**Background**

Surgeons, theatre nurses and assembly workers stand for hours where there is no room for a stool. A supplier of theatre and workplace equipment wants a wearable lower body assist exoskeleton: a pair of unpowered leg supports that walk with the wearer and carry part of the body's weight at rest. Departments share the pairs, so each comes with a rolling stand to hang on.

**Goals**

- Support in two postures: nearly upright (knee bent 10 to 20 degrees) and half-sitting (25 to 35 degrees).
- A free setting for walking and squatting, up to at least 110 degrees of knee bend.
- The wearer sets the posture by hand. Brushing against things must not change it, and the leg can always be straightened.
- Fits wearers of 1.60 to 1.85 m without tools. The knee axis lies within 10 mm of the wearer's, taken as 0.285 of stature plus a 25 mm shoe heel.
- The foot follows the floor: 30 degrees each way in pitch, 10 degrees each way sideways.
- Pads and belts come off for washing.
- One person hangs up or takes off a leg unaided.

**Constraints**

- 300 sets a year, each of two legs and a stand.
- Wearer up to 80 kg. Each leg is rated for 90 N m at the knee, and for 800 N along the thigh and along the shin.
- Mass: 2.1 kg a leg, 7 kg for the set.
- No more than 30 mm thick between the wearer's legs, from thigh to ankle.
- Worn over the wearer's own shoe, with a heel up to 80 mm wide.
- No battery, mains or cable. Indoor use.
- The stand's wheels stay within 500 x 500 mm of floor.
- A premium product: comfort and safety come before cost.
- The maker is a machining and sheet-metal shop that also moulds plastics. It cannot press fibre composites, and moulds no large wall over 4.5 mm.

**Design reasoning**

### What 90 N m does to the rest of the leg

The knee's moment enters through the thigh pad, 270 mm above the knee: 90 / 0.27 = 333 N. The shin pad, 93 mm below the knee, balances it about the ankle at 30 degrees of bend: (90 000 + 333 x 330 x cos 30°) / 237 = 781 N. With the shin leaning 20 degrees, 781 cos 20° − 333 cos 10° = 406 N is left over and pushes the heel backward. These loads go through the sole into the floor. The stand carries only the legs' weight.

### Choices weighed

| Question | Taken | Alternative | Why it loses |
|---|---|---|---|
| Frame | one strut, inside the leg | struts on both sides | 25 x 6 x 415 mm more steel bar, nearly 0.5 kg a leg before slots |
| Side | inner | outer | stands out where the hands hang and tables are passed |
| Knee support | block against a shoulder | friction disc | 90 000 / (2 x 0.15 x 25 mm) = 12 kN of clamping |
| Length setting | pin in a row of seats | clamped bar | 800 / (2 x 0.15) = 2.7 kN, so a tool or a large lever |
| Bars | hardened 42CrMo4 | 7075 | about 855 MPa expected at a seat (estimate), against a yield of 503 |
| Shells | moulding with bonded metal liner | moulding alone | about a sixth of the bending stiffness |

### A knee that blocks bending only

The thigh bar ends in a 6 mm disc between two 3 mm steel cheeks. Its rim has shoulders that meet a sliding block at 15 and at 30 degrees. With the block right in, contact is centred 22.3 mm from the axis: 90 000 / 22.3 = 4.0 kN. This acts square to the block's slide, so load cannot push the block out. The contact is about 3.3 x 6 mm, or 205 MPa, so both parts are hardened. The shoulders face one way, so the leg always straightens. A fixed pin ends the travel at 0 and 130 degrees.

A spring throws the block in. A cam in the dial's back only withdraws it, 5.5 mm a click. A posture can therefore be chosen with the knee bent, and the block drops in as the leg straightens. A pin holds the dial in square-sided notches until a thumb presses the button in its rim. The button stands 3 mm out, and a press of 2.8 mm frees the dial, so on a bare rim a knock could do it. Two ridges therefore flank the button, 22 mm apart for the thumb and 1 mm higher than the button. The dials are mirrored, so the button points the same way on both legs.

### Pads to one side twist the joints

The thigh pad's centre lies 72 mm beside the knee's mid-plane: 333 x 72 = 24 N m across the pivot. Two 37 mm acetal washers see about 5 MPa nominal from it. The 800 N along the thigh enters at the same pad and adds 800 x 72 = 58 N m in the other plane: together 62 N m, or about 13 MPa. The block's slot interrupts the bearing face, so the peak is still to be worked out. The washers have 0.2 mm of end play and close at 0.31 degrees of tilt. The 6 mm bush, with 0.05 mm of play, would bind only at 0.48. The ankle follows the same rule with two 26 mm PTFE-lined thrust washers: 0.22 degrees against 0.36.

### Lengths set by a button

Each bar slides in a milled guide. Seats lie 10 mm apart, over 40 mm on the thigh and 120 mm on the shin. The lock pin's collar bites 3.2 mm into an 8 mm seat, 2.9 mm of it past the chamfer: 800 / (2.9 x 7.9) = 35 MPa. The pin's neck stays in the slot, so the bar cannot fall out. A rim stands 0.5 mm above the button, so a flat surface cannot press it.

### Shells within a 4.5 mm wall

The shells are smooth PPS-GF40 mouldings, 4.5 mm at the root and 3 mm at the rim. A 2 mm 7075 liner is bonded to the limb side, which the load stretches. At the strut's edge the shin moulding alone sees 781 x 63.5 / (110 x 4.5² / 6) = 134 MPa, against a strength of 190. Across the four 6 mm sleeve holes, with their 8.2 mm counterbores, it is about 176 MPa, before any notch effect. That a failed bond costs only stiffness is therefore not shown; notches and fatigue have to be reckoned in.

### Foot and stand

The lower bar turns in a fork for pitch, and the fork turns in the foot block for roll. Polyurethane-sleeved pins, each with a steel collar, end the pitch at 35 degrees. A two-band heel cage takes the 406 N. A ratchet strap holds the shoe.

The stand is a 19 mm post on two 350 mm rails with four castors. Each leg's round strut end drops into a nylon cradle.

### Pieces at 300 sets a year

| Pieces | Material | Process and what it asks |
|---|---|---|
| Bars, cheeks | 42CrMo4 | laser-cut, milled; flat profiles |
| Stop blocks | 42CrMo4 | milled, hardened, working faces ground |
| Guides, dials, ankle forks, foot blocks | 7075 | milled from plate; few holdings |
| Gibs, liners, heel cages | 7075 | laser-cut; liners and cages rolled |
| Soles | 5052 | laser-cut, one ear bent up |
| Pivots, lock pins, bushes, roll pins | 42CrMo4 | turned; pivots and roll pins ground |
| Shells | PPS-GF40 | moulded, then drilled; 2 degrees of rim draft |
| Covers | PC-ABS | moulded; 1 degree of draft |
| Buckles, belt loops | PA6-GF30 | moulded, parted at mid-thickness |
| Cradles, collar, lock buttons | PA12 | nylon powder; no tool |
| Instep straps and bands | acetal | cut flat |
| Pads, belts | foam, fabric | pressed; cut and sewn |
| Stand | steel | sawn, laser-cut, welded, powder-coated |

Castors, ratchets, lined bushes, dowels, screws and hook-and-loop tape are bought. There are no drives or cables.

### Assembly and service

Both cheeks are screwed dry to the shin guide's tongue, and the dowel holes are reamed through all three. They stay a set. The pivot is pressed into the outer cheek. Washers and thigh bar with block follow from the inner side, the shin guide from below, then inner cheek and dial from the inner side. The struts are then closed over their bars, the built foot is pinned on, and belts and pads come last. The thigh and shin pads and the belts peel off their tapes; the instep pad lifts off once its keeper is opened.

### Check against the brief

- **Support angles:** met, 15 and 30 degrees.
- **Free bend:** met, 130 degrees.
- **Setting by hand, leg free to straighten:** met.
- **Safe from brushing:** to be tested. The dial is latched, and a flat surface that meets its rim there rests on the two ridges, 1 mm clear of the button. An edge narrower than the 22 mm between them could still press it; if the dial then turns as well, the ridges must stand closer together, with room for a fingertip only.
- **Stature:** met. The knee stands 428 to 548 mm above the sole. A wearer of 1.85 m needs 552, so the last seat is 4 mm short; between seats the error is 5 mm at most.
- **Foot:** met, 35 degrees each way in pitch; 15 outward and 50 inward in roll.
- **Washing:** met for all pads and belts. The instep pad's keeper closes with hook tape, so the pad comes off alone; from a stitched keeper it would come off only with its band and ratchet.
- **Hanging up:** met; a leg is lifted 8 mm out of its cradle and drawn forward. On the stand the sole must be turned level before the shin is let right out, or the instep band meets the rail.
- **80 kg wearer, 90 N m and 800 N:** to be tested. The worst bar stress is estimated at 855 MPa, against a yield of about 1350. The liner's bond is unproven; without it the thigh pad may move about 14 mm. The ankle washers may see about 80 MPa at their rims. Before release, the fatigue of bars and shells, the knee washers' peak pressure and the ankle washers' wear must be calculated.
- **Mass:** missed. A leg is estimated at 2.6 kg and the set at 8.0 kg. Steel bars, lined shells and the metal heel cage are the cause. All three carry the rated loads, so there is no cheap way to save 0.5 kg a leg: does the buyer accept these masses, or should a costlier, lighter leg be worked out?
- **Thickness between the legs:** met, but narrowly: 29.4 mm over everything, from the ankle pivot's head to the rim round the shin's button. The lower bar's play can add over 1 mm to that, but no one place is thicker than 26 mm.
- **Shoe heel:** met, 89 mm between fastener heads.
- **Comfort:** to be tested. 781 N on a shin pad of about 130 x 100 mm averages 60 kPa; wearers must try it for long spells, and the pad must grow if it hurts.
- **No supply:** met.
- **Wheels' floor space:** met, 369 x 416 mm with the castors at their worst.
- **300 sets a year:** the processes suit it. **Cost:** not costed.

design.py (build123d, millimetres) builds the pieces and their assembly, and ends with product, the parts list, where each made piece names the folder of its shop programs. Its other words: bodies: what moves as one, the first standing still; joins: how the copies of a body hold; joints: a tree, each at 0 in the pose drawn; stops: copies that meet at the end of a range; followers: pushed along until they touch; springs: their two ends; order: each copy with the way it comes from, and how far; show: about six seconds of the product at work; yearly: how many are made in a year; spec: the ratings, loads, sizes and flows of such a product; drives: what moves each axis; tolerances: datums, sizes and fits that matter, by piece. Part 1 of 4:

FILE: design.py
"""The pieces of a leg are drawn for the left one: x toward the wearer's limb, y backward, z up along the link."""

import bisect
import math

from build123d import *


SIDES = ("left", "right")

# Threads and standard parts
PITCH = {3: 0.5, 4: 0.7, 8: 1.25}
CLEAR = {3: 3.4, 4: 4.5, 8: 9}
KEY = {3: 2, 4: 2.5}
SUNK_HEAD = 2.24  # ISO 10642: head diameter over thread diameter
TAP_DEPTH = {3: 7.3, 4: 9.1}
RIVET_D, RIVET_HOLE = 4, 4.2
RUN, TIGHT, LEAD_IN = 0.03, 0.03, 0.3  # off a running shaft, on a pressed one; chamfers
OVERSIZE = 0.025  # of the dowel pins that only their press fit holds
DRILL_POINT = math.tan(math.radians(31))  # depth over radius of a 118 degree point

# Stand
TUBE, TUBE_WALL, TUBE_R, SHEET, TRAY_T = 19, 1.2, 2, 3, 1.2
RAIL_L, RAIL_X, CASTOR_Y = 350, 140.5, 164
RAIL_END_W, RAIL_END_L = 16, RAIL_L - 2 * CASTOR_Y
CASTOR_H, WHEEL_D, WHEEL_W, CASTOR_W, CASTOR_TRAIL = 61, 50, 11, 40, 14
CASTOR_TURNS = {(-1, -1): 5, (1, -1): 50, (-1, 1): 82, (1, 1): 72}
BASE_Z = CASTOR_H + TUBE
CROSS_L, CROSS_W, CROSS_H = 2 * RAIL_X - TUBE, 110, 18
POST_L = 800
PLUG_STEPS = [(11.5, 2.5), (16.2, 17.5)]  # diameter, length; the step is the weld's groove
TRAY_Z, TRAY_FRONT, TRAY_BACK, TRAY_HALF, TRAY_R = 457, -72, 54, 74.5, 24
TRIM_WALL, TRIM_LAP = 2, 5
HANGER_Z, HANGER_HALF, HANGER_FRONT, HANGER_BACK = 743, 110, -34, 34
SIGN_W, SIGN_H = 110, 28
SLOT_W, SLOT_BACK, SLOT_PLAY = 12.4, 12, 0.4
CRADLE_W, CRADLE_L, CRADLE_H, CRADLE_SLOT = 30, 42, 5, 8.4
CRADLE_SCREWS = [(-10.5, 16), (10.5, 16)]
COLLAR_FLANGE = (2.5, 43, 30)  # height, half width, half depth
COLLAR_ROWS = [(0, 41, 28), (5, 38, 26.5), (14, 26, 20), (23, 15, 14), (30, 11.5, 11.5)]
GRIP_L, GRIP_END, GRIP_D, GRIP_NECK_D, GRIP_BORE, GRIP_SEAM = 95, 5, 29, 25, 18.5, 0.7

HANG_X, HANG_Y, HANG_Z = 74.5, 6, 767.5  # centre of the thigh strut's round nose
SPLAY, TOE_OUT, THIGH_LEAN, KNEE_BEND, FOOT_ROLL = 3, 6, 17, 22, 50

# Struts: a milled guide, closed by a gib and the shell's lined root, under a cover
BAR_T, BAR_W = 6, 25
WAIST_W, WAIST_END = 20, (36, 44)  # the lower bar is this narrow above the ankle, and widens between these heights as it enters the strut
BAR_PLAY, BAR_SIDE_PLAY, GIB_T = 0.4, 0.6, 2
STRUT_W, STRUT_FACE, STRUT_EDGE, COVER_FACE, COVER_EDGE = 45, 8.5, 6, -13, 7
STRUT_HALF = STRUT_W / 2
LID = -(BAR_T + BAR_PLAY) / 2  # the guide's open face
SCREW_Y, COVER_SCREW_Y, CHANNEL_R = 16.5, 18, 5
THIGH_NOSE, THIGH_TOP, THIGH_TOP_R, THIGH_CHANNEL_END = 82, 238, 10, 200
SHIN_L, SHIN_NOSE, SHIN_TOP, SHIN_CHANNEL_END = 330, -288, -46, -105
TAB_W, TAB_T = 28, 3
TAB_Z = THIGH_TOP - TAB_W / 2
SLEEVE_D, SLEEVE_BORE, SLEEVE_L, HEAD_ROOM_D = 6, 4.3, 2, 8.2  # each shell screw clamps the liner through a steel sleeve; its head lies in a counterbore
THIGH_SHELL_SCREWS = [(y, z) for z in (155, 196, TAB_Z) for y in (-SCREW_Y, SCREW_Y)]
SHIN_SHELL_SCREWS = [(y, z) for z in (-100, -122, -152, -188) for y in (-SCREW_Y, SCREW_Y)]
THIGH_GIB_SCREWS = [(y, z) for z in (103, 136) for y in (-SCREW_Y, SCREW_Y)]
SHIN_GIB_SCREWS = [(y, z) for z in (-267, -214) for y in (-SCREW_Y, SCREW_Y)]
THIGH_COVER_SCREWS = [(-COVER_SCREW_Y, 113), (COVER_SCREW_Y, 113)]
SHIN_COVER_SCREWS = [(-COVER_SCREW_Y, -257), (COVER_SCREW_Y, -257)]
THIGH_ROOT_SCREW, SHIN_ROOT_SCREW = (0, TAB_Z), (0, -99)
POCKET_FLOOR, POCKET_R = 2, 2.3  # lightening pockets
SIDE_POCKETS = [(-20, -15.2), (15.2, 20)]  # they leave the channel a wall of 2.4 for the bar's tail
THIGH_POCKETS = [(-10, 10, 132, 195)] + [(*across, 160, 191) for across in SIDE_POCKETS]  # y and z, from and to
SHIN_POCKETS = [(-10, 10, -245, -110)] + [(*across, *reach) for across in SIDE_POCKETS for reach in ((-252, -219), (-209, -193), (-183, -157), (-147, -127))]
COVER_SCREW_SINK, ROOT_SCREW_SINK, SHIN_COVER_TOP = 3, 0.2, -27
COVER_WALL, BOSS_WALL, DRAFT = 2.5, 1.8, 1
COVER_SLOT_Z, COVER_SLOT_L, COVER_SLOT_W = 150, 9, 4

# Length locks
THIGH_LOCK_Z, SHIN_LOCK_Z = 122, -255
LOCK_STEP, THIGH_TRAVEL, SHIN_TRAVEL = 10, 40, 120  # for wearers up to 1.85 m
THIGH_BAR_TAIL, LOWER_BAR_TAIL = 32, 26  # beyond the last seat
SEAT_D, NECK_D, LOCK_SLOT, LOCK_STROKE, LOCK_BITE = 8, 5, 5.4, 3.8, 3.2
LOCK_HEAD_D, LOCK_HEAD_T, LOCK_HEAD_X, LOCK_RECESS_D = 11, 1.2, 7, 12
LOCK_PLAY = 0.1  # the pin runs in the guide with its collar and in the gib with its neck
DRIVER_SLOT_L, DRIVER_SLOT_W, DRIVER_SLOT_DEPTH = 7.5, 1.5, 1.5  # holds the pin against its screw
BUTTON_L, BUTTON_W, BUTTON_TOP, BUTTON_SKIN = 38, 14, -16.5, 2.6
WELL_L, WELL_W, BUTTON_FLOOR = BUTTON_L + 1, BUTTON_W + 1, LID - GIB_T
GUARD_TOP, GUARD_W, GUARD_SLOPE = BUTTON_TOP - 0.5, 3, 12  # a rim round the well: only a fingertip reaches the button
TICK_L, TICK_W, TICK_DEPTH = 9, 1, 0.2
LOCK_SPRING = {"wire": 0.6, "outer": 8, "active_coils": 4, "free_length": 17.5, "fitted_length": round(BUTTON_FLOOR - BUTTON_TOP - BUTTON_SKIN, 2)}

# Knee
KNEE_R, KNEE_EDGE, CHEEK_R, CHEEK_T, CHEEK_HALF, CHEEK_END = 34, 5.5, 31, 3, 16, -88
WASHER_T, KNEE_WASHER_D, WASHER_PLAY, END_PLAY = 0.5, 37, 0.4, 0.2
BUSH_PLAY = 0.05  # at knee and ankle the thrust washers take the twist before the bush can bind
CHEEK_X = (BAR_T + END_PLAY) / 2 + WASHER_T
CHEEK_FACE = CHEEK_X + CHEEK_T
SHIN_SHIFT = -CHEEK_X - LID  # the shin guide's open face lies on the inner cheek
TONGUE_END = CHEEK_END - 0.5
KNEE_PIVOT_D, KNEE_BUSH_D, KNEE_HEAD_D, KNEE_HEAD_T = 10, 12, 15, 1.5
SPIGOT_D, HUB_D, HUB_BORE, HUB_DRAW = 8, 12, 8.1, 0.3  # the cap draws the dial's hub and the inner cheek onto the pivot's shoulder
STAND_ANGLE, SIT_ANGLE, SQUAT_ANGLE = 15, 30, 130
ROOT_R, MODE_STEP, SHOULDER_R = 19, 5.5, 1.6
DISC_R = ROOT_R + 2 * MODE_STEP
DISC_HOLES, FIXTURE_HOLE = [(-12, 14), (12, 14), (18, -4)], 6.6  # they hold the bar on the mill's plate
BLOCK_W, BLOCK_L, BLOCK_FORK, BLOCK_EAR, BLOCK_PLAY = 10, 21, 9.5, 2.4, 0.2
BLOCK_TIP = ROOT_R + 1.7  # from the axis, in the standing mode
BLOCK_SLOT = (-45, -9.5)
CAM_R, CAM_PIN_D, CAM_HEAD_D, CAM_DEPTH, CAM_PLAY, CAM_OVERRUN = 15, 4, 5.2, 3.5, 0.3, 3
DOWEL_D, DOWEL_L, END_PIN_R = 5, 12, 22.5
CHEEK_DOWELS = [(0, -54), (0, -80)]
CHEEK_SCREWS = [(y, z) for z in (-57, -78) for y in (-10, 10)]
TONGUE_SCREW = (0, -67)
KNEE_COVER_SCREWS = [(0, 22), TONGUE_SCREW]
DIAL_R, DIAL_T, DIAL_EDGE, DIAL_CLICK = 31, 9, 2, 50
DIAL_BACK = -CHEEK_FACE - 0.2
FLUTES, FLUTE_D, FLUTE_DEPTH = 30, 5, 0.8
MODE = 2  # 0 standing, 1 half-sitting, 2 free
BLOCK_Z = -BLOCK_TIP - MODE * MODE_STEP
SPRING_POCKET_D, BLOCK_POCKET, TONGUE_POCKET = 6, 6, 2
BLOCK_SPRING_ENDS = (SHIN_TOP - TONGUE_POCKET, BLOCK_Z + BLOCK_FORK - BLOCK_L + BLOCK_POCKET)
BLOCK_SPRING = {"wire": 0.5, "outer": 5.7, "active_coils": 9, "free_length": 25.5, "fitted_length": round(BLOCK_SPRING_ENDS[1] - BLOCK_SPRING_ENDS[0], 2)}
# The detent's pin locks the dial in a square-sided notch of the inner cheek, until a thumb presses the button in the rim
DETENT_R, DETENT_STROKE, DETENT_PIN_D, DETENT_PIN_L, DETENT_PIN_REACH = 26.5, 2.8, 3, 8, 2.4
DETENT_NOTCH_W, DETENT_TRACK_W = 3.2, 3.8
DETENT_BORE, DETENT_L, DETENT_SEAT, DETENT_X = 6, 13, 13, DIAL_BACK - 4.2
DETENT_SPRING = {"wire": 0.5, "outer": 5.5, "active_coils": 5, "free_length": 11.5, "fitted_length": KNEE_R - DETENT_L - DETENT_SEAT}
RIDGE_GAP, RIDGE_W, RIDGE_ROOT, RIDGE_TOP = 22, 4, 22, KNEE_R + 1  # a thumb fits between the ridges; a flat surface across them clears the button
CAP_D, CAP_T, CAP_RECESS_D, CAP_RECESS = 18, 3.8, 19, 3.4
KNEE_CAP_X = DIAL_BACK - DIAL_T + CAP_RECESS - 0.1

# Shells and pads. A course is a run of straights (a length) and arcs (radius, angle; + turns left).
LINER_T, ROOT_WALL, SHELL_T, RIM_DRAFT = 2, 4.5, 3, 2  # the courses follow the liner's face
ROOT_T = LINER_T + ROOT_WALL
THIGH_WALL = [(125, ROOT_WALL), (200, SHELL_T)]  # run, thickness
THIGH_THIN_Z = 280  # from here up the wall also thins toward the flare
SHIN_WALL = [(135, ROOT_WALL), (170, SHELL_T)]
THIGH_R, FLARE_Z, FLARE_R, THIGH_PAD_TURN = 80, 300, 110, 5
THIGH_SHELL_R = THIGH_R + LINER_T
FLARE, FLARE_START = [(FLARE_R - LINER_T, -45)], (THIGH_SHELL_R, FLARE_Z, 90)
THIGH_START = (LID, -STRUT_HALF, 90)
THIGH_COURSE = [STRUT_W, (18, -18), 17.5, (THIGH_R, -98), (20, 20), 18]
THIGH_RIM = [(-18, 99, 0), (58, 137, 200), (126, 174, 60), (150, 246, 20), (150, 278, 0), (114, 278, 6), (114, 346, 24), (30, 346, 24), (20, 236.5, 18), (-18, 236.5, 0)]  # x, z, corner radius
THIGH_LINER_END = [(-18, 80, 0), (48, 80, 0), (48, 268, 18), (-18, 268, 0)]  # x, z, corner radius
THIGH_ROOT, ROOT_CORNER_R = (143, 233.5), 2
SHIN_START = (LID, STRUT_HALF, -90)
SHIN_CORNER_R, SHIN_FRONT = 30, (160, 26)
SHIN_COURSE = [69.5, (SHIN_CORNER_R, 77), SHIN_FRONT, (SHIN_CORNER_R, 28), 24]
SHIN_RIM = [(-18, -205, 0), (111, -176, 55), (133, -100, 80), (126, -44, 8), (-18, -44, 0)]
SHIN_LINER_END = [(-18, -220, 0), (14, -220, 0), (62, -124, 40), (106, -84, 10), (123, -84, 5), (123, -56, 5), (-18, -56, 0)]  # it runs on behind the pad to the tab's rivet
SHIN_ROOT = (-201, -89)
SHIN_SCOOP = [(30, -92, 0), (-40, -89, 28), (-68, -43, 0), (-68, -30, 0), (30, -30, 0)]  # y, z: room for the knee
THIGH_PAD_Z, THIGH_PAD_W, THIGH_PAD_T = (170, 370), (110, 134), 14
SHIN_PAD_Z, SHIN_PAD_W, SHIN_PAD_T = (-158, -28), (98, 104), 12
THIGH_PAD_CORNERS, SHIN_PAD_CORNERS = [(38, 42), (56, 54)], [(18, 22), (14, 20)]  # below and above: width, height
PIPING_D, BINDING_D = 3, 2.4
PAD_TAPE_T, SHIN_TAPE_W, SHIN_TAPE_L, SHIN_TAPE_ROWS, SHIN_TAPE_RUN = 2, 25, 45, (-70, -100), 139  # hook-and-loop behind the pads
THIGH_TAPE = [(49, 182, 4), (112, 182, 14), (112, 343, 22), (32, 343, 22), (27, 270, 3), (49, 270, 3)]  # x, z, corner radius: all of the shell that the pad lies on

# Belts, of loop-faced band. They are limp, and are drawn and formed in the shape in which they hang
BELT_W, BELT_T, BELT_CORNER, WEBBING_T = 50, 3, 4, 1.5
LOOP_Z, LOOP_RIVET_AT, LOOP_TILT, LOOP_W, LOOP_T = 254, 9, 45, 62, 4
LOOP_SLOT, LOOP_END, LOOP_LAP = (26, 32), 39, 20  # from its rivet
LOOP_SWING = [-8, 81]  # from where it hangs, until its corner or its webbing meets the shell
THIGH_ANCHOR = [LOOP_LAP, (WEBBING_T, -60), LOOP_T, (2 * WEBBING_T, 60), 6, (3 * WEBBING_T, 180), 55]
HOOK_T, HOOK_TAB_L, HOOK_TAB_LAP, BELT_FOLD = 1.5, 40, 10, 2 * BELT_T  # a hook tab is sewn to each end that folds back
ANCHOR_Z, ANCHOR_T, ANCHOR_BACK, ANCHOR_EDGE = -80, 4, 37.5, 1.5  # the ear behind the shin strut
ANCHOR_SLOT, ANCHOR_SLOT_L, ANCHOR_SLOT_R = (25, 30.5), BELT_W + 4, 2.3
THIGH_BELT = [297, (BELT_FOLD, 182), 130]
EYE_T = 1  # thin webbing, wrapped tightly round the anchor's bar
EYE_R, EYE_L = ANCHOR_T / 2 + EYE_T, ANCHOR_BACK - ANCHOR_SLOT[1] - 2 * ANCHOR_EDGE
SHIN_EYE = [HOOK_TAB_L + EYE_R + EYE_T, (EYE_R, 90), EYE_L, (EYE_R, 180), EYE_L - 0.1, (EYE_T, -90), HOOK_TAB_L]
SHIN_BELT_LEVEL, SHIN_BELT = 69, [98, (BELT_T, -183), 36]  # before and after it folds over and hangs
THIGH_BELT_SWING, SHIN_BELT_CREASE = 3.5, 45
THIGH_TAB = [STRUT_W + 2.5, (2 * TAB_T, 20), 36]
SHIN_TAB_W, SHIN_TAB_RIVET, SHIN_TAB_Z = 22, 12, -69
SHIN_TAB = [20, (9 * TAB_T, 26), 25]
# Loop and shin tab swing on a flanged steel bush, under a wave washer. The rivet is set on the bush and a washer, and squeezes no plastic
SWIVEL_HOLE, SWIVEL_PLAY, SWIVEL_FLANGE_D, SWIVEL_FLANGE_T = 6.4, 0.15, 11, 0.8
SWIVEL_WASHER, WAVE_WASHER, WAVE_ROOM = (12, 4.3, 1), (12, 6.4, 0.5), 0.6  # outside, bore, thickness
LOOP_STACK, TAB_STACK = LOOP_T + SHELL_T + WAVE_ROOM, SHELL_T + LINER_T + TAB_T + WAVE_ROOM
LOOP_GRIP, TAB_GRIP = (round(SWIVEL_FLANGE_T + stack + SWIVEL_WASHER[2], 1) for stack in (LOOP_STACK, TAB_STACK))
STUD_FOOT_D, STUD_FOOT, STUD_NECK_D, STUD_NECK, STUD_HEAD_D, STUD_HEAD = 13, 1.5, 7, 5.4, 10, 2
BUCKLE_T, BUCKLE_W, BUCKLE_BACK, BUCKLE_NOSE, BUCKLE_EYE, BUCKLE_SEAT = 5, 61, -5, 34, 17, 25
CATCH_T, CATCH_W, CATCH_ARM = 2, 24, 4

# Ankle and foot
ANKLE_PIVOT_D, ANKLE_BUSH_D, ANKLE_BUSH_L, ANKLE_SWING = 12, 14, 8, 35
ANKLE_WASHER_D, ANKLE_WASHER_BORE, ANKLE_WASHER_T, ANKLE_END_PLAY = 26, 14.2, 1.5, 0.1  # ISO 6525 thrust washers, centred on the bush's ends
FORK_SLOT_W = BAR_T + 2 * ANKLE_WASHER_T + ANKLE_END_PLAY
FOOT_T, FOOT_EDGE, FORK_R, FORK_HALF = 24, 3, 17, 22
ROLL_DROP, ROLL_OUT = 44, 15
FORK_SLOT_DEPTH, TAIL_W, TAIL_L = 25, 9, 23.5
TAIL_NECK, TAIL_REACH, TAIL_HOLLOW_R = 6, 18, 4.3  # the stops bed in two hollows of the bar's tail
ANKLE_FLATS, ANKLE_FLATS_PLAY = 14, 0.2  # they key the pivot's head in the fork
BUMPER_D, BUMPER_L, BUMPER_PIN_D, BUMPER_PIN_L = 8, 4.4, 4, 20
STOP_COLLAR_D, STOP_COLLAR_BORE = 7.2, 4.2  # it takes the load once the bumper beside it is squeezed by a quarter
BUMPER_OFFSET = (TAIL_NECK + BUMPER_D) / 2
KNUCKLE_W, KNUCKLE_PLAY, KNUCKLE_END, KNUCKLE_ROOM, KNUCKLE_R = 22, 0.2, 8, 17.5, 3.2
ROLL_PIN_D, ROLL_TIP_D, ROLL_BUSH_D, ROLL_BUSH_L, ROLL_STOP_D, ROLL_PIN_L = 6, 5, 8, 10, 4, 40
FOOT_HALF, FOOT_Z, FOOT_POCKET, LUG_R = 46, -54, 18, 10
FOOT_TAP = 7.6
SOLE_T, TREAD_T, SOLE_FRONT, SOLE_BACK, EAR_X, EAR_Y, EAR_H = 2, 3, -46, 70, 110, (-42, 28), 24
SOLE_SCREWS, TREAD_HOLE = [(-3, -36), (-3, 36)], 8.5
SOLE_EDGE = EAR_X - SOLE_T
SOLE_CORNERS = [(-FOOT_T / 2, SOLE_FRONT, 4), (98, SOLE_FRONT, 20), (SOLE_EDGE, EAR_Y[0], 0), (SOLE_EDGE, EAR_Y[1], 0), (96, SOLE_BACK, 44), (32, SOLE_BACK, 40), (12, -SOLE_FRONT, 8), (-FOOT_T / 2, -SOLE_FRONT, 4)]
SOLE_WINDOWS = [
    [(20, -8, 3), (48, 14, 3), (32, 46, 3), (20, 32, 3)],
    [(60, 22, 3), (76, 52, 3), (60, 60, 8), (44, 52, 3)],
    [(72, 14, 3), (72, -36, 3), (96, -18, 3), (96, 24, 20), (88, 46, 2)],
    [(58, 4, 3), (24, -22, 3), (24, -34, 3), (58, -34, 3)],
]
CAGE_T, CAGE_FRONT, CAGE_BACK = 2, -22, 72
CAGE_SCREWS, LADDER_RIVET, STRAP_SCREW = [(-16, -40), (16, -40)], (-31, -40), (-35, -41)
CAGE_SIDE = [(CAGE_FRONT, -48, 4), (24, -48, 4), (27, -29, 10), (80, -27, 0), (80, -18, 0), (20, -17, 3), (42, -4, 20), (80, 5, 0), (80, 15, 0), (28, 3, 40), (-4, -28, 24), (CAGE_FRONT, -33, 5)]
STRAP_T, STRAP_W, STRAP_HOLES, STRAP_PITCH = 1.5, 24, 6, 12
# One flat strap serves both feet; it and the band bend, and swing stiffly on their screws, and are drawn as they hang
STRAP = {"left": [24, (24, 66), 56, (24, -80), 26], "right": [24, (28, 56), 58, (80, 22), 27]}
STRAP_SWING, BAND_SWING = {"left": 50, "right": 21}, {"left": 80, "right": 16}
KNOB_AT, KNOB_D, KNOB_T, KNOB_DISC_D, KNOB_DISC_T = 87, 18, 6.5, 32, 2
BAND_W, BAND_T, BAND_HOLE, INSTEP_PAD_W, INSTEP_PAD_T = 40, 2, 20, 50, 6
BAND = [2 * BAND_HOLE, (60, 36), 54]
KEEPER_W = 22
KEEPER_FOLD = ((BAND_T + INSTEP_PAD_T) / 2 + WEBBING_T, 180)
KEEPER = [INSTEP_PAD_W / 2 - 0.5, KEEPER_FOLD, INSTEP_PAD_W, KEEPER_FOLD, INSTEP_PAD_W / 2 - 0.5]
KEEPER_TAPE_W, KEEPER_TAPE_L, KEEPER_TAPE_LAP = 20, 25, 5  # hook tape, sewn by its lap to one end of the loop-faced keeper; it grips the other
LADDER_SWING = {"left": -12, "right": -8}
RATCHET_AT = 14  # from the band's end
LADDER_L, LADDER_W, LADDER_T, TOOTH_PITCH, TOOTH_H, LADDER_TEETH = 84, 18, 1.6, 4, 1.4, 14
LADDER_EYE_D, LADDER_EYE_T = 14, LADDER_T + TOOTH_H

# Rating of one leg for an 80 kg wearer, in N mm and N. The knee's moment enters by the thigh pad, and the shin pad balances it about the ankle.
KNEE_MOMENT, STRUT_LOAD = 90000, 800
THIGH_LOAD = round(KNEE_MOMENT / (sum(THIGH_PAD_Z) / 2))
SHIN_LOAD = round((KNEE_MOMENT + THIGH_LOAD * SHIN_L * math.cos(math.radians(SIT_ANGLE))) / (SHIN_L + sum(SHIN_PAD_Z) / 2))
SIT_LEAN = 20  # of the shin when half-sitting; what the pads leave unbalanced then pushes the heel into its cage
HEEL_LOAD = round(SHIN_LOAD * math.cos(math.radians(SIT_LEAN)) - THIGH_LOAD * math.cos(math.radians(SIT_ANGLE - SIT_LEAN)))

UP = (Align.CENTER, Align.CENTER, Align.MIN)
DOWN = (Align.CENTER, Align.CENTER, Align.MAX)


# ---------------------------------------------------------------- outlines, courses and places


def outline(corners):
    """A flat face through corners (u, v, radius)."""
    points, runs = [Vector(c[0], c[1]) for c in corners], []
    for k, (point, corner) in enumerate(zip(points, corners)):
        back, on = (points[k - 1] - point).normalized(), (points[(k + 1) % len(points)] - point).normalized()
        if corner[2]:
            half = math.acos(back.dot(on)) / 2
            reach = corner[2] / math.tan(half)
            runs.append([point + back * reach, point + (back + on).normalized() * corner[2] * (1 / math.sin(half) - 1), point + on * reach])
        else:
            runs.append([point])
    edges = []
    for run, following in zip(runs, runs[1:] + runs[:1]):
        if len(run) == 3:
            edges.append(Edge.make_three_point_arc(*run))
        if (following[0] - run[-1]).length > 1e-6:
            edges.append(Edge.make_line(run[-1], following[0]))
    return face_up(edges)


def face_up(edges):
    face = Face(Wire(edges))
    return face if face.normal_at().Z > 0 else -face


def both_sides(corners):
    return corners + [(-u, v, r) for u, v, r in reversed(corners)]


def span(u0, u1, v0, v1, radius=0):
    return outline([(u0, v0, radius), (u1, v0, radius), (u1, v1, radius), (u0, v1, radius)])


def turned(u, v, angle):
    c, s = math.cos(math.radians(angle)), math.sin(math.radians(angle))
    return (u * c - v * s, u * s + v * c)


def run_of(course):
    return sum(step[0] * math.radians(abs(step[1])) if isinstance(step, tuple) else step for step in course)


def station(course, run, left=0, start=(0, 0, 0)):
    """The point and heading so far along a course and so far to its left."""
    u, v, heading = start
    for k, step in enumerate(course):
        part = run if k == len(course) - 1 else min(run, run_of([step]))
        if isinstance(step, tuple):
            radius = math.copysign(step[0], step[1])
            du, dv = turned(radius * math.sin(part / radius), radius * (1 - math.cos(part / radius)), heading)
            heading += math.degrees(part / radius)
        else:
            du, dv = turned(part, 0, heading)
        u, v, run = u + du, v + dv, run - part
    du, dv = turned(0, left, heading)
    return u + du, v + dv, heading


def parallel(course, left, start, marks=()):
    """The edges that run beside a course, left(run) to its left. marks: runs at which that distance has a kink."""
    ends = [run_of(course[:k]) for k in range(len(course) + 1)]
    runs, edges = sorted({*ends, *marks}), []
    for a, b in zip(runs, runs[1:]):
        first, middle, last = (station(course, run, left(run), start)[:2] for run in (a, (a + b) / 2, b))
        curved = isinstance(course[bisect.bisect(ends, (a + b) / 2) - 1], tuple)
        edges.append(Edge.make_three_point_arc(first, middle, last) if curved else Edge.make_line(first, last))
    return edges


def between(one, other):
    return face_up([*one, *other, Edge.make_line(one[0] @ 0, other[0] @ 0), Edge.make_line(one[-1] @ 1, other[-1] @ 1)])


def ribbon(course, right, left, start=(0, 0, 0)):
    """The face between two parallels of a course."""
    return between(parallel(course, lambda run: right, start), parallel(course, lambda run: left, start))


def on_strip(course, run, height=0):
    """A place on a bent strip: x along it, z through it."""
    x, z, heading = station(course, run, height)
    return Pos(x, 0, z) * Rot(0, -heading, 0)


def on_shell(course, start, run, left, z):
    """A place on a shell: x along its course, z to the course's left."""
    x, y, heading = station(course, run, left, start)
    return Plane((x, y, z), (*turned(1, 0, heading), 0), (*turned(0, 1, heading), 0)).location


def side(x):
    return Plane.YZ.offset(x)


def on_side(x, spots, way):
    """Places at spots (y, z) of a face that looks along way * x."""
    return [Plane((x, y, z), (0, 0, 1), (way, 0, 0)).location for y, z in spots]


def strip(course, width, thickness, corners=(0, 0), holes=(), rise=0):
    """A strip along x, bent toward z, with the corner radii of its two ends and holes (run, across, diameter)."""
    with BuildPart() as bent:
        with BuildSketch(Plane.XZ):
            add(ribbon(course, rise, rise + thickness))
        extrude(amount=width / 2, both=True)
        for run, radius, way in zip((0, run_of(course)), corners, (1, -1)):
            if radius:
                with BuildSketch(Plane(on_strip(course, run, rise))):
                    add(span(-way, way * radius, -width, width))
                    add(span(0, way * 3 * radius, -width / 2, width / 2, radius), mode=Mode.SUBTRACT)
                extrude(amount=thickness, mode=Mode.SUBTRACT)
        for run, across, diameter in holes:
            with Locations(on_strip(course, run, rise) * Pos(0, across)):
                Hole(diameter / 2, thickness)
    return bent.part


def sleeve(outer, bore, length, lead=0):
    with BuildPart() as ring:
        Cylinder(outer / 2, length, align=UP)
        if lead:
            chamfer(ring.edges().filter_by(GeomType.CIRCLE), lead)
        if bore:
            Hole(bore / 2)
    return ring.part


def other_hand(piece):
    with BuildPart() as mirrored:
        add(piece)
        mirror(about=Plane.XZ, mode=Mode.REPLACE)
    return mirrored.part


def drill_depth(size, depth):
    """Depth of the tap drill's full diameter under a blind thread."""
    return depth + 1.6 * PITCH[size]


def tapped(size, depth):
    """The room of a blind tapped hole, down from z = 0, with the point of a 140 degree drill."""
    core, bottom = (size - PITCH[size]) / 2, drill_depth(size, depth)
    with BuildPart() as hole:
        with BuildSketch(Plane.XZ):
            Polygon((0, 0), (0, -bottom - core * math.tan(math.radians(20))), (core, -bottom), (core, -depth), (size / 2, -depth), (size / 2, 0), align=None)
        revolve(axis=Axis.Z)
    return hole.part


def pocket_depth(diameter, seat, spring):
    """Of the drill's full diameter, where a spring seats on its cone at that depth."""
    return seat - (diameter - spring["outer"]) / 2 * DRILL_POINT


def spring_pocket(diameter, seat, spring):
    """The room of a drilled pocket for a spring, down from z = 0."""
    depth = pocket_depth(diameter, seat, spring)
    with BuildPart() as hole:
        with BuildSketch(Plane.XZ):
            Polygon((0, 0), (0, -depth - diameter / 2 * DRILL_POINT), (diameter / 2, -depth), (diameter / 2, 0), align=None)
        revolve(axis=Axis.Z)
    return hole.part


# ---------------------------------------------------------------- stand

CRADLE = Pos(HANG_X, HANG_Y, 0) * Rot(0, 0, TOE_OUT)


def make_rail():
    with BuildPart() as rail:
        with BuildSketch(Plane.XZ):
            RectangleRounded(TUBE, TUBE, TUBE_R)
            offset(amount=-TUBE_WALL, mode=Mode.SUBTRACT)
        extrude(amount=RAIL_L / 2, both=True)
        with Locations((0, -CASTOR_Y, -TUBE / 2), (0, CASTOR_Y, -TUBE / 2)):
            Hole(CLEAR[8] / 2, 2 * TUBE_WALL)
    return rail.part


def make_rail_end():
    with BuildPart() as end:
        with BuildSketch(Plane.XZ):
            RectangleRounded(RAIL_END_W, RAIL_END_W, TUBE_R / 2)
        extrude(amount=RAIL_END_L / 2, both=True)
        Hole(8 / 2)  # M8 castor stem
    return end.part


CROSS_COURSE = [CROSS_H - 2 * SHEET, (2 * SHEET, 90), CROSS_W - 4 * SHEET, (2 * SHEET, 90), CROSS_H - 2 * SHEET]
CROSS_PLATE = dict(course=CROSS_COURSE, width=CROSS_L, thickness=SHEET, holes=[(run_of(CROSS_COURSE) / 2, 0, CLEAR[8])])


def make_cross_plate():
    return strip(**CROSS_PLATE)


def make_post():
    return sleeve(TUBE, TUBE - 2 * TUBE_WALL, POST_L)


def make_post_plug():
    with BuildPart() as plug:
        add(shaft(PLUG_STEPS))
        Hole(8 / 2)  # M8
    return plug.part


def tray_outline(grow=0):
    """Its sides lie along the planes of the two legs, which lean on them."""
    slope = math.tan(math.radians(TOE_OUT))
    return outline(both_sides([(TRAY_HALF + grow - slope * y, y, TRAY_R + grow) for y in (TRAY_FRONT - grow, TRAY_BACK + grow)]))


POST_HOLE = TUBE + 0.4


def make_tray():
    with BuildPart() as tray:
        with BuildSketch():
            add(tray_outline())
            Circle(POST_HOLE / 2, mode=Mode.SUBTRACT)
        extrude(amount=TRAY_T)
    return tray.part


def make_edge_trim():
    with BuildPart() as trim:
        with BuildSketch(Plane.XY.offset(-TRIM_WALL)):
            add(tray_outline(TRIM_WALL))
            add(tray_outline(-TRIM_LAP), mode=Mode.SUBTRACT)
        extrude(amount=TRAY_T + 2 * TRIM_WALL)
        fillet(trim.edges().group_by(Axis.Z)[0] + trim.edges().group_by(Axis.Z)[-1], 1.5)
        extrude(tray_outline(), TRAY_T, mode=Mode.SUBTRACT)
    return trim.part


def hanger_top():
    """The hanger's flat top, up to where the sign bends down."""
    front, tip = HANGER_FRONT + 2 * SHEET, HANG_Y - CRADLE_L / 2 - 2
    with BuildSketch() as top:
        add(outline(both_sides([(SIGN_W / 2, front, 0), (SIGN_W / 2, tip, 3), (HANGER_HALF, tip, 20), (HANGER_HALF, HANGER_BACK - 4, 22), (SIGN_W / 3, HANGER_BACK, 100)])))
        for place in (CRADLE, opposite(CRADLE) * Rot(0, 0, 180)):
            add(place * span(-SLOT_W / 2, SLOT_W / 2, -CRADLE_L, SLOT_BACK, 3), mode=Mode.SUBTRACT)
        Circle(POST_HOLE / 2, mode=Mode.SUBTRACT)
    return top.sketch


def hanger_screws():
    spots = [(CRADLE * Pos(*spot)).position for spot in CRADLE_SCREWS]
    return [(way * spot.X, spot.Y) for way in (1, -1) for spot in spots]


SIGN_COURSE = [(2 * SHEET, 90), SIGN_H - 2 * SHEET]


def make_hanger():
    with BuildPart() as hanger:
        extrude(hanger_top(), -SHEET)
        with BuildSketch(Plane.YZ):
            add(ribbon(SIGN_COURSE, 0, SHEET, (HANGER_FRONT + 2 * SHEET, 0, 180)))
        extrude(amount=SIGN_W / 2, both=True)
        fillet(hanger.edges().filter_by(Axis.Y).group_by(Axis.Z)[0], SHEET)
        with Locations(*hanger_screws()):
            Hole(3 / 2, SHEET)
    return hanger.part


def make_cradle():
    """Lines the hanger's slot; the strut's round nose sits in its socket."""
    with BuildPart() as nose:
        with BuildSketch(side(COVER_FACE)):
            Circle(STRUT_HALF)
        extrude(amount=STRUT_FACE - COVER_FACE)
        fillet(nose.edges().sort_by(Axis.X)[0], COVER_EDGE)
        fillet(nose.edges().sort_by(Axis.X)[-1], STRUT_EDGE)
    with BuildPart() as cradle:
        with BuildSketch():
            RectangleRounded(CRADLE_W, CRADLE_L, 4)
        extrude(amount=CRADLE_H)
        chamfer(cradle.edges().group_by(Axis.Z)[-1], 0.8)
        extrude(span(SLOT_PLAY - SLOT_W / 2, SLOT_W / 2 - SLOT_PLAY, -CRADLE_L / 2, SLOT_BACK - SLOT_PLAY, 3), -SHEET)
        with BuildSketch():
            add(span(-CRADLE_SLOT / 2, CRADLE_SLOT / 2, -CRADLE_L, SLOT_BACK - 2, 1))
        extrude(amount=2 * CRADLE_H, both=True, mode=Mode.SUBTRACT)
        with Locations(Pos(-NOSE_SHIFT, 0, HANG_Z - HANGER_Z) * Rot(0, -SPLAY, 0)):
            add(nose.part, mode=Mode.SUBTRACT)
        with Locations(*[(x, y, CRADLE_H) for x, y in CRADLE_SCREWS]):
            CounterSinkHole(CLEAR[3] / 2, 3 * SUNK_HEAD / 2, CRADLE_H, 90)
    return cradle.part


NOSE_SHIFT = (HANG_Z - HANGER_Z) * math.tan(math.radians(SPLAY))  # the leaning bar passes the middle of the slot


def make_left_cradle():
    return make_cradle()


def make_right_cradle():
    return other_hand(make_cradle())


def make_collar():
    """A flared cover over the weld of hanger and post."""
    with BuildPart() as collar:
        with BuildSketch():
            Ellipse(*COLLAR_FLANGE[1:])
        extrude(amount=COLLAR_FLANGE[0])
        for wall, rows, mode in ((0, COLLAR_ROWS, Mode.ADD), (3, COLLAR_ROWS[:-1], Mode.SUBTRACT)):
            for height, half_width, half_depth in rows:
                with BuildSketch(Plane.XY.offset(height)):
                    Ellipse(half_width - wall + 0.1, half_depth - wall)
            loft(mode=mode)
        Hole(TUBE / 2 + SLOT_PLAY)
    return collar.part


def make_grip():
    belly = 30
    with BuildPart() as grip:
        with BuildSketch(Plane.XZ):
            add(outline([(GRIP_BORE / 2, 0, 0), (GRIP_NECK_D / 2, 0, 1), (GRIP_D / 2, belly, 0), (GRIP_D / 2, GRIP_L, 4), (0, GRIP_L, 0), (0, GRIP_L - GRIP_END, 0), (GRIP_BORE / 2, GRIP_L - GRIP_END, 0)]))
            with Locations((GRIP_D / 2, GRIP_L - GRIP_END)):  # seam of the end cap
                Circle(GRIP_SEAM, mode=Mode.SUBTRACT)
        revolve(axis=Axis.Z)
        rows = [(z, min(GRIP_D, GRIP_NECK_D + (GRIP_D - GRIP_NECK_D) * z / belly) / 2) for z in range(8, GRIP_L - 8, 5)]
        with Locations(*[Rot(0, 0, 30 * k + 15 * (row % 2) + 7.5) * Pos(radius, 0, z) for row, (z, radius) in enumerate(rows) for k in range(12)]):
            Box(1.4, 3.4, 3.4, rotation=(45, 0, 0), mode=Mode.SUBTRACT)  # diamond tread
    return grip.part


AXLE = Pos(CASTOR_TRAIL, 0, WHEEL_D / 2 - CASTOR_H)
CASTOR_WEB = CASTOR_W - 2 * WHEEL_W


def make_castor_stem():
    with BuildPart() as stem:
        Cylinder(8 / 2, 15, align=UP)  # M8 x 15
        chamfer(stem.edges().sort_by(Axis.Z)[-1], 1)
        with BuildSketch():
            RegularPolygon(6.5, 6, major_radius=False)
        extrude(amount=-3)
        Cylinder(8 / 2, 25, align=DOWN)
    return stem.part


def make_castor_body():
    with BuildPart() as body:
        with Locations(AXLE * Rot(90, 0, 0)):
            Cylinder(WHEEL_D / 2 - 1.5, CASTOR_WEB - 0.6)
            Cylinder(3, CASTOR_W - 8)
        with Locations((0, 0, -3.2)):
            Cylinder(CASTOR_WEB / 2 - 0.5, 30, align=DOWN)
        Hole(4.1, 25.2)
    return body.part


def make_castor_wheel():
    with BuildPart() as wheel:
        Cylinder(WHEEL_D / 2, WHEEL_W, align=UP)
        fillet(wheel.edges().filter_by(GeomType.CIRCLE), 2)
        with Locations((0, 0, WHEEL_W)):
            Hole(WHEEL_D / 2 - 4, 0.6)
        Hole(3.1, WHEEL_W - 3.9)
    return wheel.part


# ---------------------------------------------------------------- struts and length locks


def thigh_strut_outline():
    return outline(both_sides([(STRUT_HALF, THIGH_NOSE, STRUT_HALF), (STRUT_HALF, THIGH_TOP, THIGH_TOP_R)]))


def shin_strut_outline(top=SHIN_TOP):
    return outline(both_sides([(STRUT_HALF, SHIN_NOSE, STRUT_HALF), (STRUT_HALF, top, COVER_EDGE + 1)]))


def channel(nose, end):
    half = (BAR_W + BAR_SIDE_PLAY) / 2
    return span(-half, half, nose + math.copysign(2 * CHANNEL_R, nose - end), end, CHANNEL_R)


def guide(shape, way, pockets, lock_z, shell_screws, small_screws):
    """The half of a strut that lies toward the limb: the bar's channel, the lock pin's bore and the tapped holes."""
    with BuildPart() as body:
        with BuildSketch(side(LID)):
            add(shape)
        extrude(amount=STRUT_FACE - LID)
        fillet(body.edges().group_by(Axis.X)[-1], STRUT_EDGE)
        with BuildSketch(side(LID)):
            add(way)
        extrude(amount=BAR_T + BAR_PLAY, mode=Mode.SUBTRACT)
        with BuildSketch(side(LID)):
            add([span(*pocket, POCKET_R) for pocket in pockets])
        extrude(amount=STRUT_FACE - POCKET_FLOOR - LID, mode=Mode.SUBTRACT)
        with Locations(*on_side(STRUT_FACE, [(0, lock_z)], 1)):
            CounterBoreHole(SEAT_D / 2, LOCK_RECESS_D / 2, STRUT_FACE - LOCK_HEAD_X)
        for size, spots in ((4, shell_screws), (3, small_screws)):
            hole = tapped(size, TAP_DEPTH[size])
            with Locations(*on_side(LID, spots, -1)):
                add(hole, mode=Mode.SUBTRACT)
    return body.part


THIGH_GUIDE = (THIGH_POCKETS, THIGH_LOCK_Z, THIGH_SHELL_SCREWS, THIGH_GIB_SCREWS + THIGH_COVER_SCREWS + [THIGH_ROOT_SCREW])
SHIN_GUIDE = (SHIN_POCKETS, SHIN_LOCK_Z, SHIN_SHELL_SCREWS, SHIN_GIB_SCREWS + SHIN_COVER_SCREWS + [SHIN_ROOT_SCREW])
TAB_STEP_Z = THIGH_TOP - TAB_W - 0.2


def make_thigh_guide():
    with BuildPart() as body:
        add(guide(thigh_strut_outline(), channel(THIGH_NOSE, THIGH_CHANNEL_END), *THIGH_GUIDE))
        with BuildSketch(side(LID)):  # seat of the belt tab
            add(span(-STRUT_W, STRUT_W, TAB_STEP_Z, THIGH_TOP + 1))
        extrude(amount=TAB_T, mode=Mode.SUBTRACT)
    return body.part


TONGUE_SPRING = Pos(-SHIN_SHIFT, 0, SHIN_TOP)


def anchor_slot():
    return span(*ANCHOR_SLOT, ANCHOR_Z - ANCHOR_SLOT_L / 2, ANCHOR_Z + ANCHOR_SLOT_L / 2, ANCHOR_SLOT_R)


def anchor_outline():
    """The ear on the shin guide's back edge; it is joined to the guide above and below its slot."""
    bottom = 2 * ANCHOR_Z - SHIN_TOP
    return outline([(BAR_W / 2 + 1, bottom - 20, 0), (STRUT_HALF, bottom - 20, 0), (STRUT_HALF, bottom - 8, 8), (ANCHOR_BACK, bottom, 8), (ANCHOR_BACK, SHIN_TOP, 9), (BAR_W / 2 + 1, SHIN_TOP, 0)])


def anchor_ear():
    """The calf belt's band is sewn round its bar, whose edges are rounded."""
    with BuildPart() as ear:
        with BuildSketch(side(LID)):
            add(anchor_outline())
            add(anchor_slot(), mode=Mode.SUBTRACT)
            add(shin_strut_outline(), mode=Mode.SUBTRACT)
        extrude(amount=ANCHOR_T)
        fillet([edge for face in ear.faces().filter_by(Axis.X) for wire in face.inner_wires() for edge in wire.edges()], ANCHOR_EDGE)
        with BuildSketch():
            add(span(LID, LID + ANCHOR_T, 0, ANCHOR_BACK, ANCHOR_EDGE))
        extrude(amount=SHIN_NOSE, mode=Mode.INTERSECT)
    return ear.part


def make_left_shin_guide():
    with BuildPart() as body:
        add(guide(shin_strut_outline(), channel(SHIN_NOSE, SHIN_CHANNEL_END), *SHIN_GUIDE))
        with BuildSketch(side(LID + 2 * CHEEK_X)):  # the tongue spaces the two cheeks
            add(span(-STRUT_W, STRUT_W, TONGUE_END, 0))
        extrude(amount=STRUT_FACE, mode=Mode.SUBTRACT)
        add(anchor_ear())
        add(TONGUE_SPRING * spring_pocket(SPRING_POCKET_D, TONGUE_POCKET, BLOCK_SPRING), mode=Mode.SUBTRACT)
        for diameter, spots in ((DOWEL_D, CHEEK_DOWELS), (CLEAR[3], CHEEK_SCREWS), (3, [TONGUE_SCREW])):
            with Locations(*on_side(LID, spots, -1)):
                Hole(diameter / 2)
    return body.part


def make_right_shin_guide():
    return other_hand(make_left_shin_guide())


def gib_outline(nose, root, cover_screws):
    with BuildSketch() as shape:
        add(outline(both_sides([(STRUT_HALF, nose, STRUT_HALF), (STRUT_HALF, root[0] - 0.3, 1)])))
        with Locations(*cover_screws):
            Circle(CLEAR[3] / 2 + 0.1, mode=Mode.SUBTRACT)
    return shape.sketch


def gib(shape, lock_z, screws):
    """It closes the channel below the shell's root, and holds the bar at every length."""
    with BuildPart() as plate:
        with BuildSketch(side(LID)):
            add(shape)
        extrude(amount=-GIB_T)
        with Locations(*on_side(LID - GIB_T, screws, -1)):
            CounterSinkHole(CLEAR[3] / 2, 3 * SUNK_HEAD / 2, counter_sink_angle=90)
        with Locations(*on_side(LID - GIB_T, [(0, lock_z)], -1)):
            Hole((NECK_D + LOCK_PLAY) / 2)
    return plate.part


THIGH_GIB = (THIGH_NOSE, THIGH_ROOT, THIGH_COVER_SCREWS)
SHIN_GIB = (SHIN_NOSE, SHIN_ROOT, SHIN_COVER_SCREWS)


def make_thigh_gib():
    return gib(gib_outline(*THIGH_GIB), THIGH_LOCK_Z, THIGH_GIB_SCREWS)


def make_shin_gib():
    return gib(gib_outline(*SHIN_GIB), SHIN_LOCK_Z, SHIN_GIB_SCREWS)

def cover_skin(shape, lock_z, screws, root_screw):
    """The other half of a strut as it shows, with the button's well and its guard."""
    with BuildPart() as skin:
        with BuildSketch(side(LID)):
            add(shape)
        extrude(amount=COVER_FACE - LID)
        fillet(skin.edges().group_by(Axis.X)[0], COVER_EDGE)
        with BuildSketch(side(COVER_FACE)):
            with Locations((0, lock_z)):
                SlotOverall(WELL_L + 2 * GUARD_W, WELL_W + 2 * GUARD_W, rotation=90)
        extrude(amount=GUARD_TOP - COVER_FACE, taper=GUARD_SLOPE)
        fillet(skin.edges().group_by(Axis.X)[0], GUARD_W / 2)
        with BuildSketch(side(LID)):
            with Locations((0, lock_z)):
                SlotOverall(WELL_L, WELL_W, rotation=90)
        extrude(amount=GUARD_TOP, taper=-DRAFT, mode=Mode.SUBTRACT)
        with Locations(*on_side(COVER_FACE + COVER_SCREW_SINK, screws, -1), *on_side(COVER_FACE + ROOT_SCREW_SINK, [root_screw], -1)):
            CounterSinkHole(CLEAR[3] / 2, 3 * SUNK_HEAD / 2, counter_sink_angle=90)
    return skin.part


def cored(skin, nose, end, root, lock_z, screws):
    """A cover is hollow from its nose up to end. It lies on the gib and bridges the shell's root."""
    half, boss = STRUT_HALF - COVER_WALL, 3 * SUNK_HEAD + 2 * BOSS_WALL
    with BuildPart() as hollow:
        with BuildSketch(side(LID)):
            add(outline(both_sides([(half, nose + COVER_WALL, half), (half, end, COVER_EDGE)])))
        extrude(amount=-ROOT_T)
        fillet(hollow.edges().group_by(Axis.X)[0], COVER_EDGE - COVER_WALL)
        with BuildSketch(side(LID)):  # the walls round dial and well, and the screws' bosses
            Circle(DIAL_R + 1 + COVER_WALL)
            if TONGUE_SCREW in screws:  # a rib keeps the knee's dowels in
                add(span(-BOSS_WALL / 2, BOSS_WALL / 2, CHEEK_END + 2, -DIAL_R))
            with Locations((0, lock_z)):
                SlotOverall(WELL_L + 2 * BOSS_WALL, WELL_W + 2 * BOSS_WALL, rotation=90)
            for y, z in screws:
                with Locations((y * STRUT_HALF / COVER_SCREW_Y, z)):
                    SlotCenterToCenter(2 * (STRUT_HALF - COVER_SCREW_Y), boss) if y else Circle(boss / 2)
        extrude(amount=-ROOT_T, taper=-DRAFT, mode=Mode.SUBTRACT)
    with BuildPart() as cover:
        add(skin)
        add(hollow.part, mode=Mode.SUBTRACT)
        for start, depth in ((nose - 1, GIB_T), (root[0], ROOT_T)):
            with BuildSketch(side(LID)):
                add(span(-STRUT_W, STRUT_W, start, root[1]))
            extrude(amount=-depth, taper=DRAFT, mode=Mode.SUBTRACT)
    return cover.part


def thigh_cover_skin():
    with BuildPart() as skin:
        add(cover_skin(thigh_strut_outline(), THIGH_LOCK_Z, THIGH_COVER_SCREWS, THIGH_ROOT_SCREW))
        with BuildSketch(side(LID)):
            with Locations((0, COVER_SLOT_Z)):
                SlotOverall(COVER_SLOT_L, COVER_SLOT_W, rotation=90)
        extrude(amount=COVER_FACE, taper=-DRAFT, mode=Mode.SUBTRACT)
    return skin.part


def make_thigh_cover():
    return cored(thigh_cover_skin(), THIGH_NOSE, THIGH_CHANNEL_END, THIGH_ROOT, THIGH_LOCK_Z, THIGH_COVER_SCREWS)


def shin_cover_skin():
    with BuildPart() as skin:
        add(cover_skin(shin_strut_outline(0), SHIN_LOCK_Z, SHIN_COVER_SCREWS + [TONGUE_SCREW], SHIN_ROOT_SCREW))
        with BuildSketch(side(LID)):  # it ends under the dial
            Circle(DIAL_R + 1)
        extrude(amount=COVER_FACE, taper=-DRAFT, mode=Mode.SUBTRACT)
        split(bisect_by=Plane((LID, 0, SHIN_COVER_TOP), z_dir=(math.tan(math.radians(DRAFT)), 0, -1)))
    return skin.part


def make_shin_cover():
    with BuildPart() as cover:
        add(cored(shin_cover_skin(), SHIN_NOSE, SHIN_COVER_TOP - COVER_WALL, SHIN_ROOT, SHIN_LOCK_Z, SHIN_COVER_SCREWS + [TONGUE_SCREW]))
        with BuildSketch(side(LID)):  # room for the inner cheek
            add(cheek_outline(0.4))
        extrude(amount=-CHEEK_T, mode=Mode.SUBTRACT)
    return cover.part


def lock_seats(lock_z, travel):
    return [(0, lock_z + k) for k in range(0, travel + 1, LOCK_STEP)]


def lock_slot(lock_z, travel, stock=0):
    """The lock pin's neck runs along the slot; its collar fits only the round seats."""
    with BuildSketch() as slot:
        add(span(stock - LOCK_SLOT / 2, LOCK_SLOT / 2 - stock, lock_z, lock_z + travel))
        with Locations(*lock_seats(lock_z, travel)):
            Circle(SEAT_D / 2 - stock)
    return slot.sketch


def tick_spots(nose, lock_z):
    """The length is read off these at the strut's nose, and further out off the seats."""
    return [(0, z) for z in range(nose, lock_z - SEAT_D, LOCK_STEP)]


def ticks(spots):
    with BuildPart() as marks:
        with BuildSketch(side(-BAR_T / 2)):
            with Locations(*spots):
                SlotOverall(TICK_L, TICK_W)
        extrude(amount=TICK_DEPTH)
    return marks.part


def shaft(steps, thread=None):
    """A turned piece from its top end down: steps (diameter, length), chamfered ends, and a blind thread (size, depth) in the top."""
    with BuildPart() as piece:
        with BuildSketch(Plane.XZ):
            points = shaft_profile(steps)
            add(outline([(0, 0, 0), *[(r, z, 0) for r, z in points], (0, points[-1][1], 0)]))
        revolve(axis=Axis.Z)
        if thread:
            add(tapped(*thread), mode=Mode.SUBTRACT)
    return piece.part


def shaft_profile(steps):
    """Points (radius, z) of steps that grow downward, each with a lead-in."""
    points, z, before = [], 0, 0
    for diameter, length in steps:
        lead = min(LEAD_IN, diameter / 2 - before)
        points += [(diameter / 2 - lead, z)] * (lead == LEAD_IN) + [(diameter / 2, z - LEAD_IN), (diameter / 2, z - length)]
        z, before = z - length, diameter / 2
    return points[:-1] + [(before, z + LEAD_IN), (before - LEAD_IN, z)]


LOCK_END = BUTTON_TOP + BUTTON_SKIN
LOCK_COLLAR_X = BAR_T / 2 - LOCK_BITE
LOCK_PIN = dict(steps=[(NECK_D, LOCK_COLLAR_X - LOCK_END), (SEAT_D - LOCK_PLAY, LOCK_HEAD_X - LOCK_COLLAR_X), (LOCK_HEAD_D, LOCK_HEAD_T)], thread=(3, TAP_DEPTH[3]))
LOCK_PIN_L = LOCK_HEAD_X + LOCK_HEAD_T - LOCK_END


def make_lock_pin():
    with BuildPart() as pin:
        add(shaft(**LOCK_PIN))
        with BuildSketch(Plane.XY.offset(-LOCK_PIN_L)):
            SlotOverall(DRIVER_SLOT_L, DRIVER_SLOT_W)
        extrude(amount=DRIVER_SLOT_DEPTH, mode=Mode.SUBTRACT)
    return pin.part


def make_lock_button():
    height = BUTTON_FLOOR - LOCK_STROKE - BUTTON_TOP
    with BuildPart() as button:
        with BuildSketch():
            SlotOverall(BUTTON_L, BUTTON_W)
        extrude(amount=-height)
        fillet(button.edges().group_by(Axis.Z)[-1], 2)
        with Locations((0, 0, -height)):  # spring seat
            Hole(LOCK_SPRING["outer"] / 2 + 0.4, height - BUTTON_SKIN)
        CounterSinkHole(CLEAR[3] / 2, 3 * SUNK_HEAD / 2, counter_sink_angle=90)
    return button.part


def coil(spring):
    return sleeve(spring["outer"], spring["outer"] - 2 * spring["wire"], spring["fitted_length"])


def make_lock_spring():
    return coil(LOCK_SPRING)


# ---------------------------------------------------------------- knee


def on_shoulder(angle, radius):
    """A point of the shoulder that meets the stop block's back when the knee is bent by angle."""
    return turned(BLOCK_W / 2, -math.sqrt(radius**2 - BLOCK_W**2 / 4), angle)


END_PIN_OFFSET = (BLOCK_W - DOWEL_D) / 2
END_PIN = turned(END_PIN_OFFSET, -math.sqrt(END_PIN_R**2 - END_PIN_OFFSET**2), STAND_ANGLE - SQUAT_ANGLE)  # the first shoulder meets it in a squat
THIGH_BAR_END = THIGH_LOCK_Z + THIGH_TRAVEL + THIGH_BAR_TAIL
THIGH_BAR_HOLES = DISC_HOLES + [(0, THIGH_BAR_END - 12)]
THIGH_TICKS = tick_spots(THIGH_NOSE, THIGH_LOCK_Z)


def thigh_bar_outline():
    """The bar and its knee disc. The rim is cut back from the straight-leg stop to the two supporting shoulders."""
    pin_angle = math.degrees(math.atan2(END_PIN[0], -END_PIN[1]))
    straight = [turned(-DOWEL_D / 2, -reach, pin_angle) for reach in (3 * DISC_R, ROOT_R / 2)]
    with BuildSketch() as bar:
        Circle(DISC_R)
        add(span(-BAR_W / 2, BAR_W / 2, 0, THIGH_BAR_END, CHANNEL_R))
        fillet(bar.vertices().filter_by(lambda v: DISC_R / 2 < v.Y < DISC_R), 12)
        roots = [turned(-DOWEL_D / 2, -math.sqrt(ROOT_R**2 - DOWEL_D**2 / 4), pin_angle)]
        for angle, radius in ((STAND_ANGLE, ROOT_R), (SIT_ANGLE, ROOT_R + MODE_STEP)):
            with BuildSketch(mode=Mode.SUBTRACT):
                add(outline([(*point, 0) for point in (*straight, on_shoulder(angle, ROOT_R / 2), on_shoulder(angle, 3 * DISC_R), (-3 * DISC_R, -3 * DISC_R))]))
                Circle(radius, mode=Mode.SUBTRACT)
            roots.append(on_shoulder(angle, radius))
        fillet([bar.vertices().sort_by_distance((*root, 0))[0] for root in roots], SHOULDER_R)
    return bar.sketch


def make_thigh_bar():
    with BuildPart() as bar:
        with BuildSketch(side(0)):
            add(thigh_bar_outline())
            add(lock_slot(THIGH_LOCK_Z, THIGH_TRAVEL), mode=Mode.SUBTRACT)
            Circle(KNEE_BUSH_D / 2, mode=Mode.SUBTRACT)  # H7 for a wrapped bush
            with Locations(*THIGH_BAR_HOLES):
                Circle(FIXTURE_HOLE / 2, mode=Mode.SUBTRACT)
        extrude(amount=BAR_T / 2, both=True)
        add(ticks(THIGH_TICKS), mode=Mode.SUBTRACT)
    return bar.part


def knee_outline(radius, half, end, corner, blend):
    with BuildSketch() as shape:
        Circle(radius)
        add(span(-half, half, end, 0, corner))
        fillet(shape.vertices().filter_by(lambda v: -radius < v.Y < -radius / 2), blend)
    return shape.sketch


def cheek_outline(grow=0):
    return knee_outline(CHEEK_R + grow, CHEEK_HALF + grow, CHEEK_END - grow, 4 + grow, 30 - grow)


def block_slot(grow=0):
    half = (BLOCK_W + BLOCK_PLAY) / 2 + grow
    return span(-half, half, BLOCK_SLOT[0] - grow, BLOCK_SLOT[1] + grow, SHOULDER_R)


CHEEK_PINS = CHEEK_DOWELS + [END_PIN, (-END_PIN[0], END_PIN[1])]  # the end pin takes the front hole, on either leg
CLICKS = [k * DIAL_CLICK for k in (-1, 0, 1)]


def cheek(bore, holes):
    with BuildPart() as plate:
        with BuildSketch(side(0)):
            add(cheek_outline())
            add(block_slot(), mode=Mode.SUBTRACT)
        extrude(amount=CHEEK_T)
        for diameter, spots in [(bore, [(0, 0)]), (DOWEL_D, CHEEK_PINS), *holes]:
            with Locations(*on_side(CHEEK_T, spots, 1)):
                Hole(diameter / 2)
    return plate.part


def make_outer_cheek():
    return cheek(KNEE_PIVOT_D, [(3, CHEEK_SCREWS + KNEE_COVER_SCREWS)])


INNER_CHEEK_HOLES = CHEEK_SCREWS + [TONGUE_SCREW]


def detent_slot(spare=0):
    """The room for the detent pin's stroke."""
    with BuildSketch() as slot:
        with Locations((0, DETENT_R - DETENT_STROKE / 2)):
            SlotOverall(DETENT_STROKE + DETENT_PIN_D + 2 * spare, DETENT_NOTCH_W, rotation=90)
    return slot.sketch


def detent_track():
    """The pressed detent runs along the arc, and springs out into the notch of each mode."""
    with BuildSketch() as track:
        SlotArc(Edge.make_three_point_arc(*[turned(0, DETENT_R - DETENT_STROKE, angle) for angle in CLICKS]), DETENT_TRACK_W)
        for angle in CLICKS:
            add(Rot(0, 0, angle) * detent_slot(0.2))
    return track.sketch


def make_inner_cheek():
    with BuildPart() as plate:
        add(cheek(SPIGOT_D, [(CLEAR[3], INNER_CHEEK_HOLES)]))
        with BuildSketch(side(0)):
            add(detent_track())
        extrude(amount=CHEEK_T, mode=Mode.SUBTRACT)
    return plate.part


CAM_PIN_Z = BLOCK_TIP - CAM_R
BLOCK_HALF = CHEEK_FACE - 0.1
BLOCK_FOOT = Pos(0, 0, BLOCK_FORK - BLOCK_L) * Rot(180, 0, 0)


def stop_block_outline():
    """A fork astride the knee disc; its floor, at z = 0, is the tip that the shoulders meet."""
    return outline(both_sides([(BLOCK_HALF, BLOCK_FORK - BLOCK_L, 1), (BLOCK_HALF, BLOCK_FORK, 0.5), (BLOCK_HALF - BLOCK_EAR, BLOCK_FORK, 0.5), (BLOCK_HALF - BLOCK_EAR, 0, 2.1)]))


def make_stop_block():
    with BuildPart() as block:
        with BuildSketch(Plane.XZ):
            add(stop_block_outline())
        extrude(amount=BLOCK_W / 2, both=True)
        with Locations(*on_side(-BLOCK_HALF, [(0, CAM_PIN_Z)], -1)):
            Hole(CAM_PIN_D / 2, BLOCK_HALF)
        add(BLOCK_FOOT * spring_pocket(SPRING_POCKET_D, BLOCK_POCKET, BLOCK_SPRING), mode=Mode.SUBTRACT)
    return block.part


def make_block_spring():
    """It throws the stop block in as far as dial and knee disc allow."""
    return coil(BLOCK_SPRING)


CAM_PIN_STEPS = [(CAM_PIN_D + TIGHT, BLOCK_EAR), (CAM_HEAD_D, CAM_DEPTH)]


def make_cam_pin():
    """Pressed into the stop block up to its head, which rides on the dial's cam."""
    return shaft(CAM_PIN_STEPS)


FLUTE_R = DIAL_R + FLUTE_D / 2 - FLUTE_DEPTH
DETENT_MOUTH = Pos(DETENT_X, 0, DIAL_R)
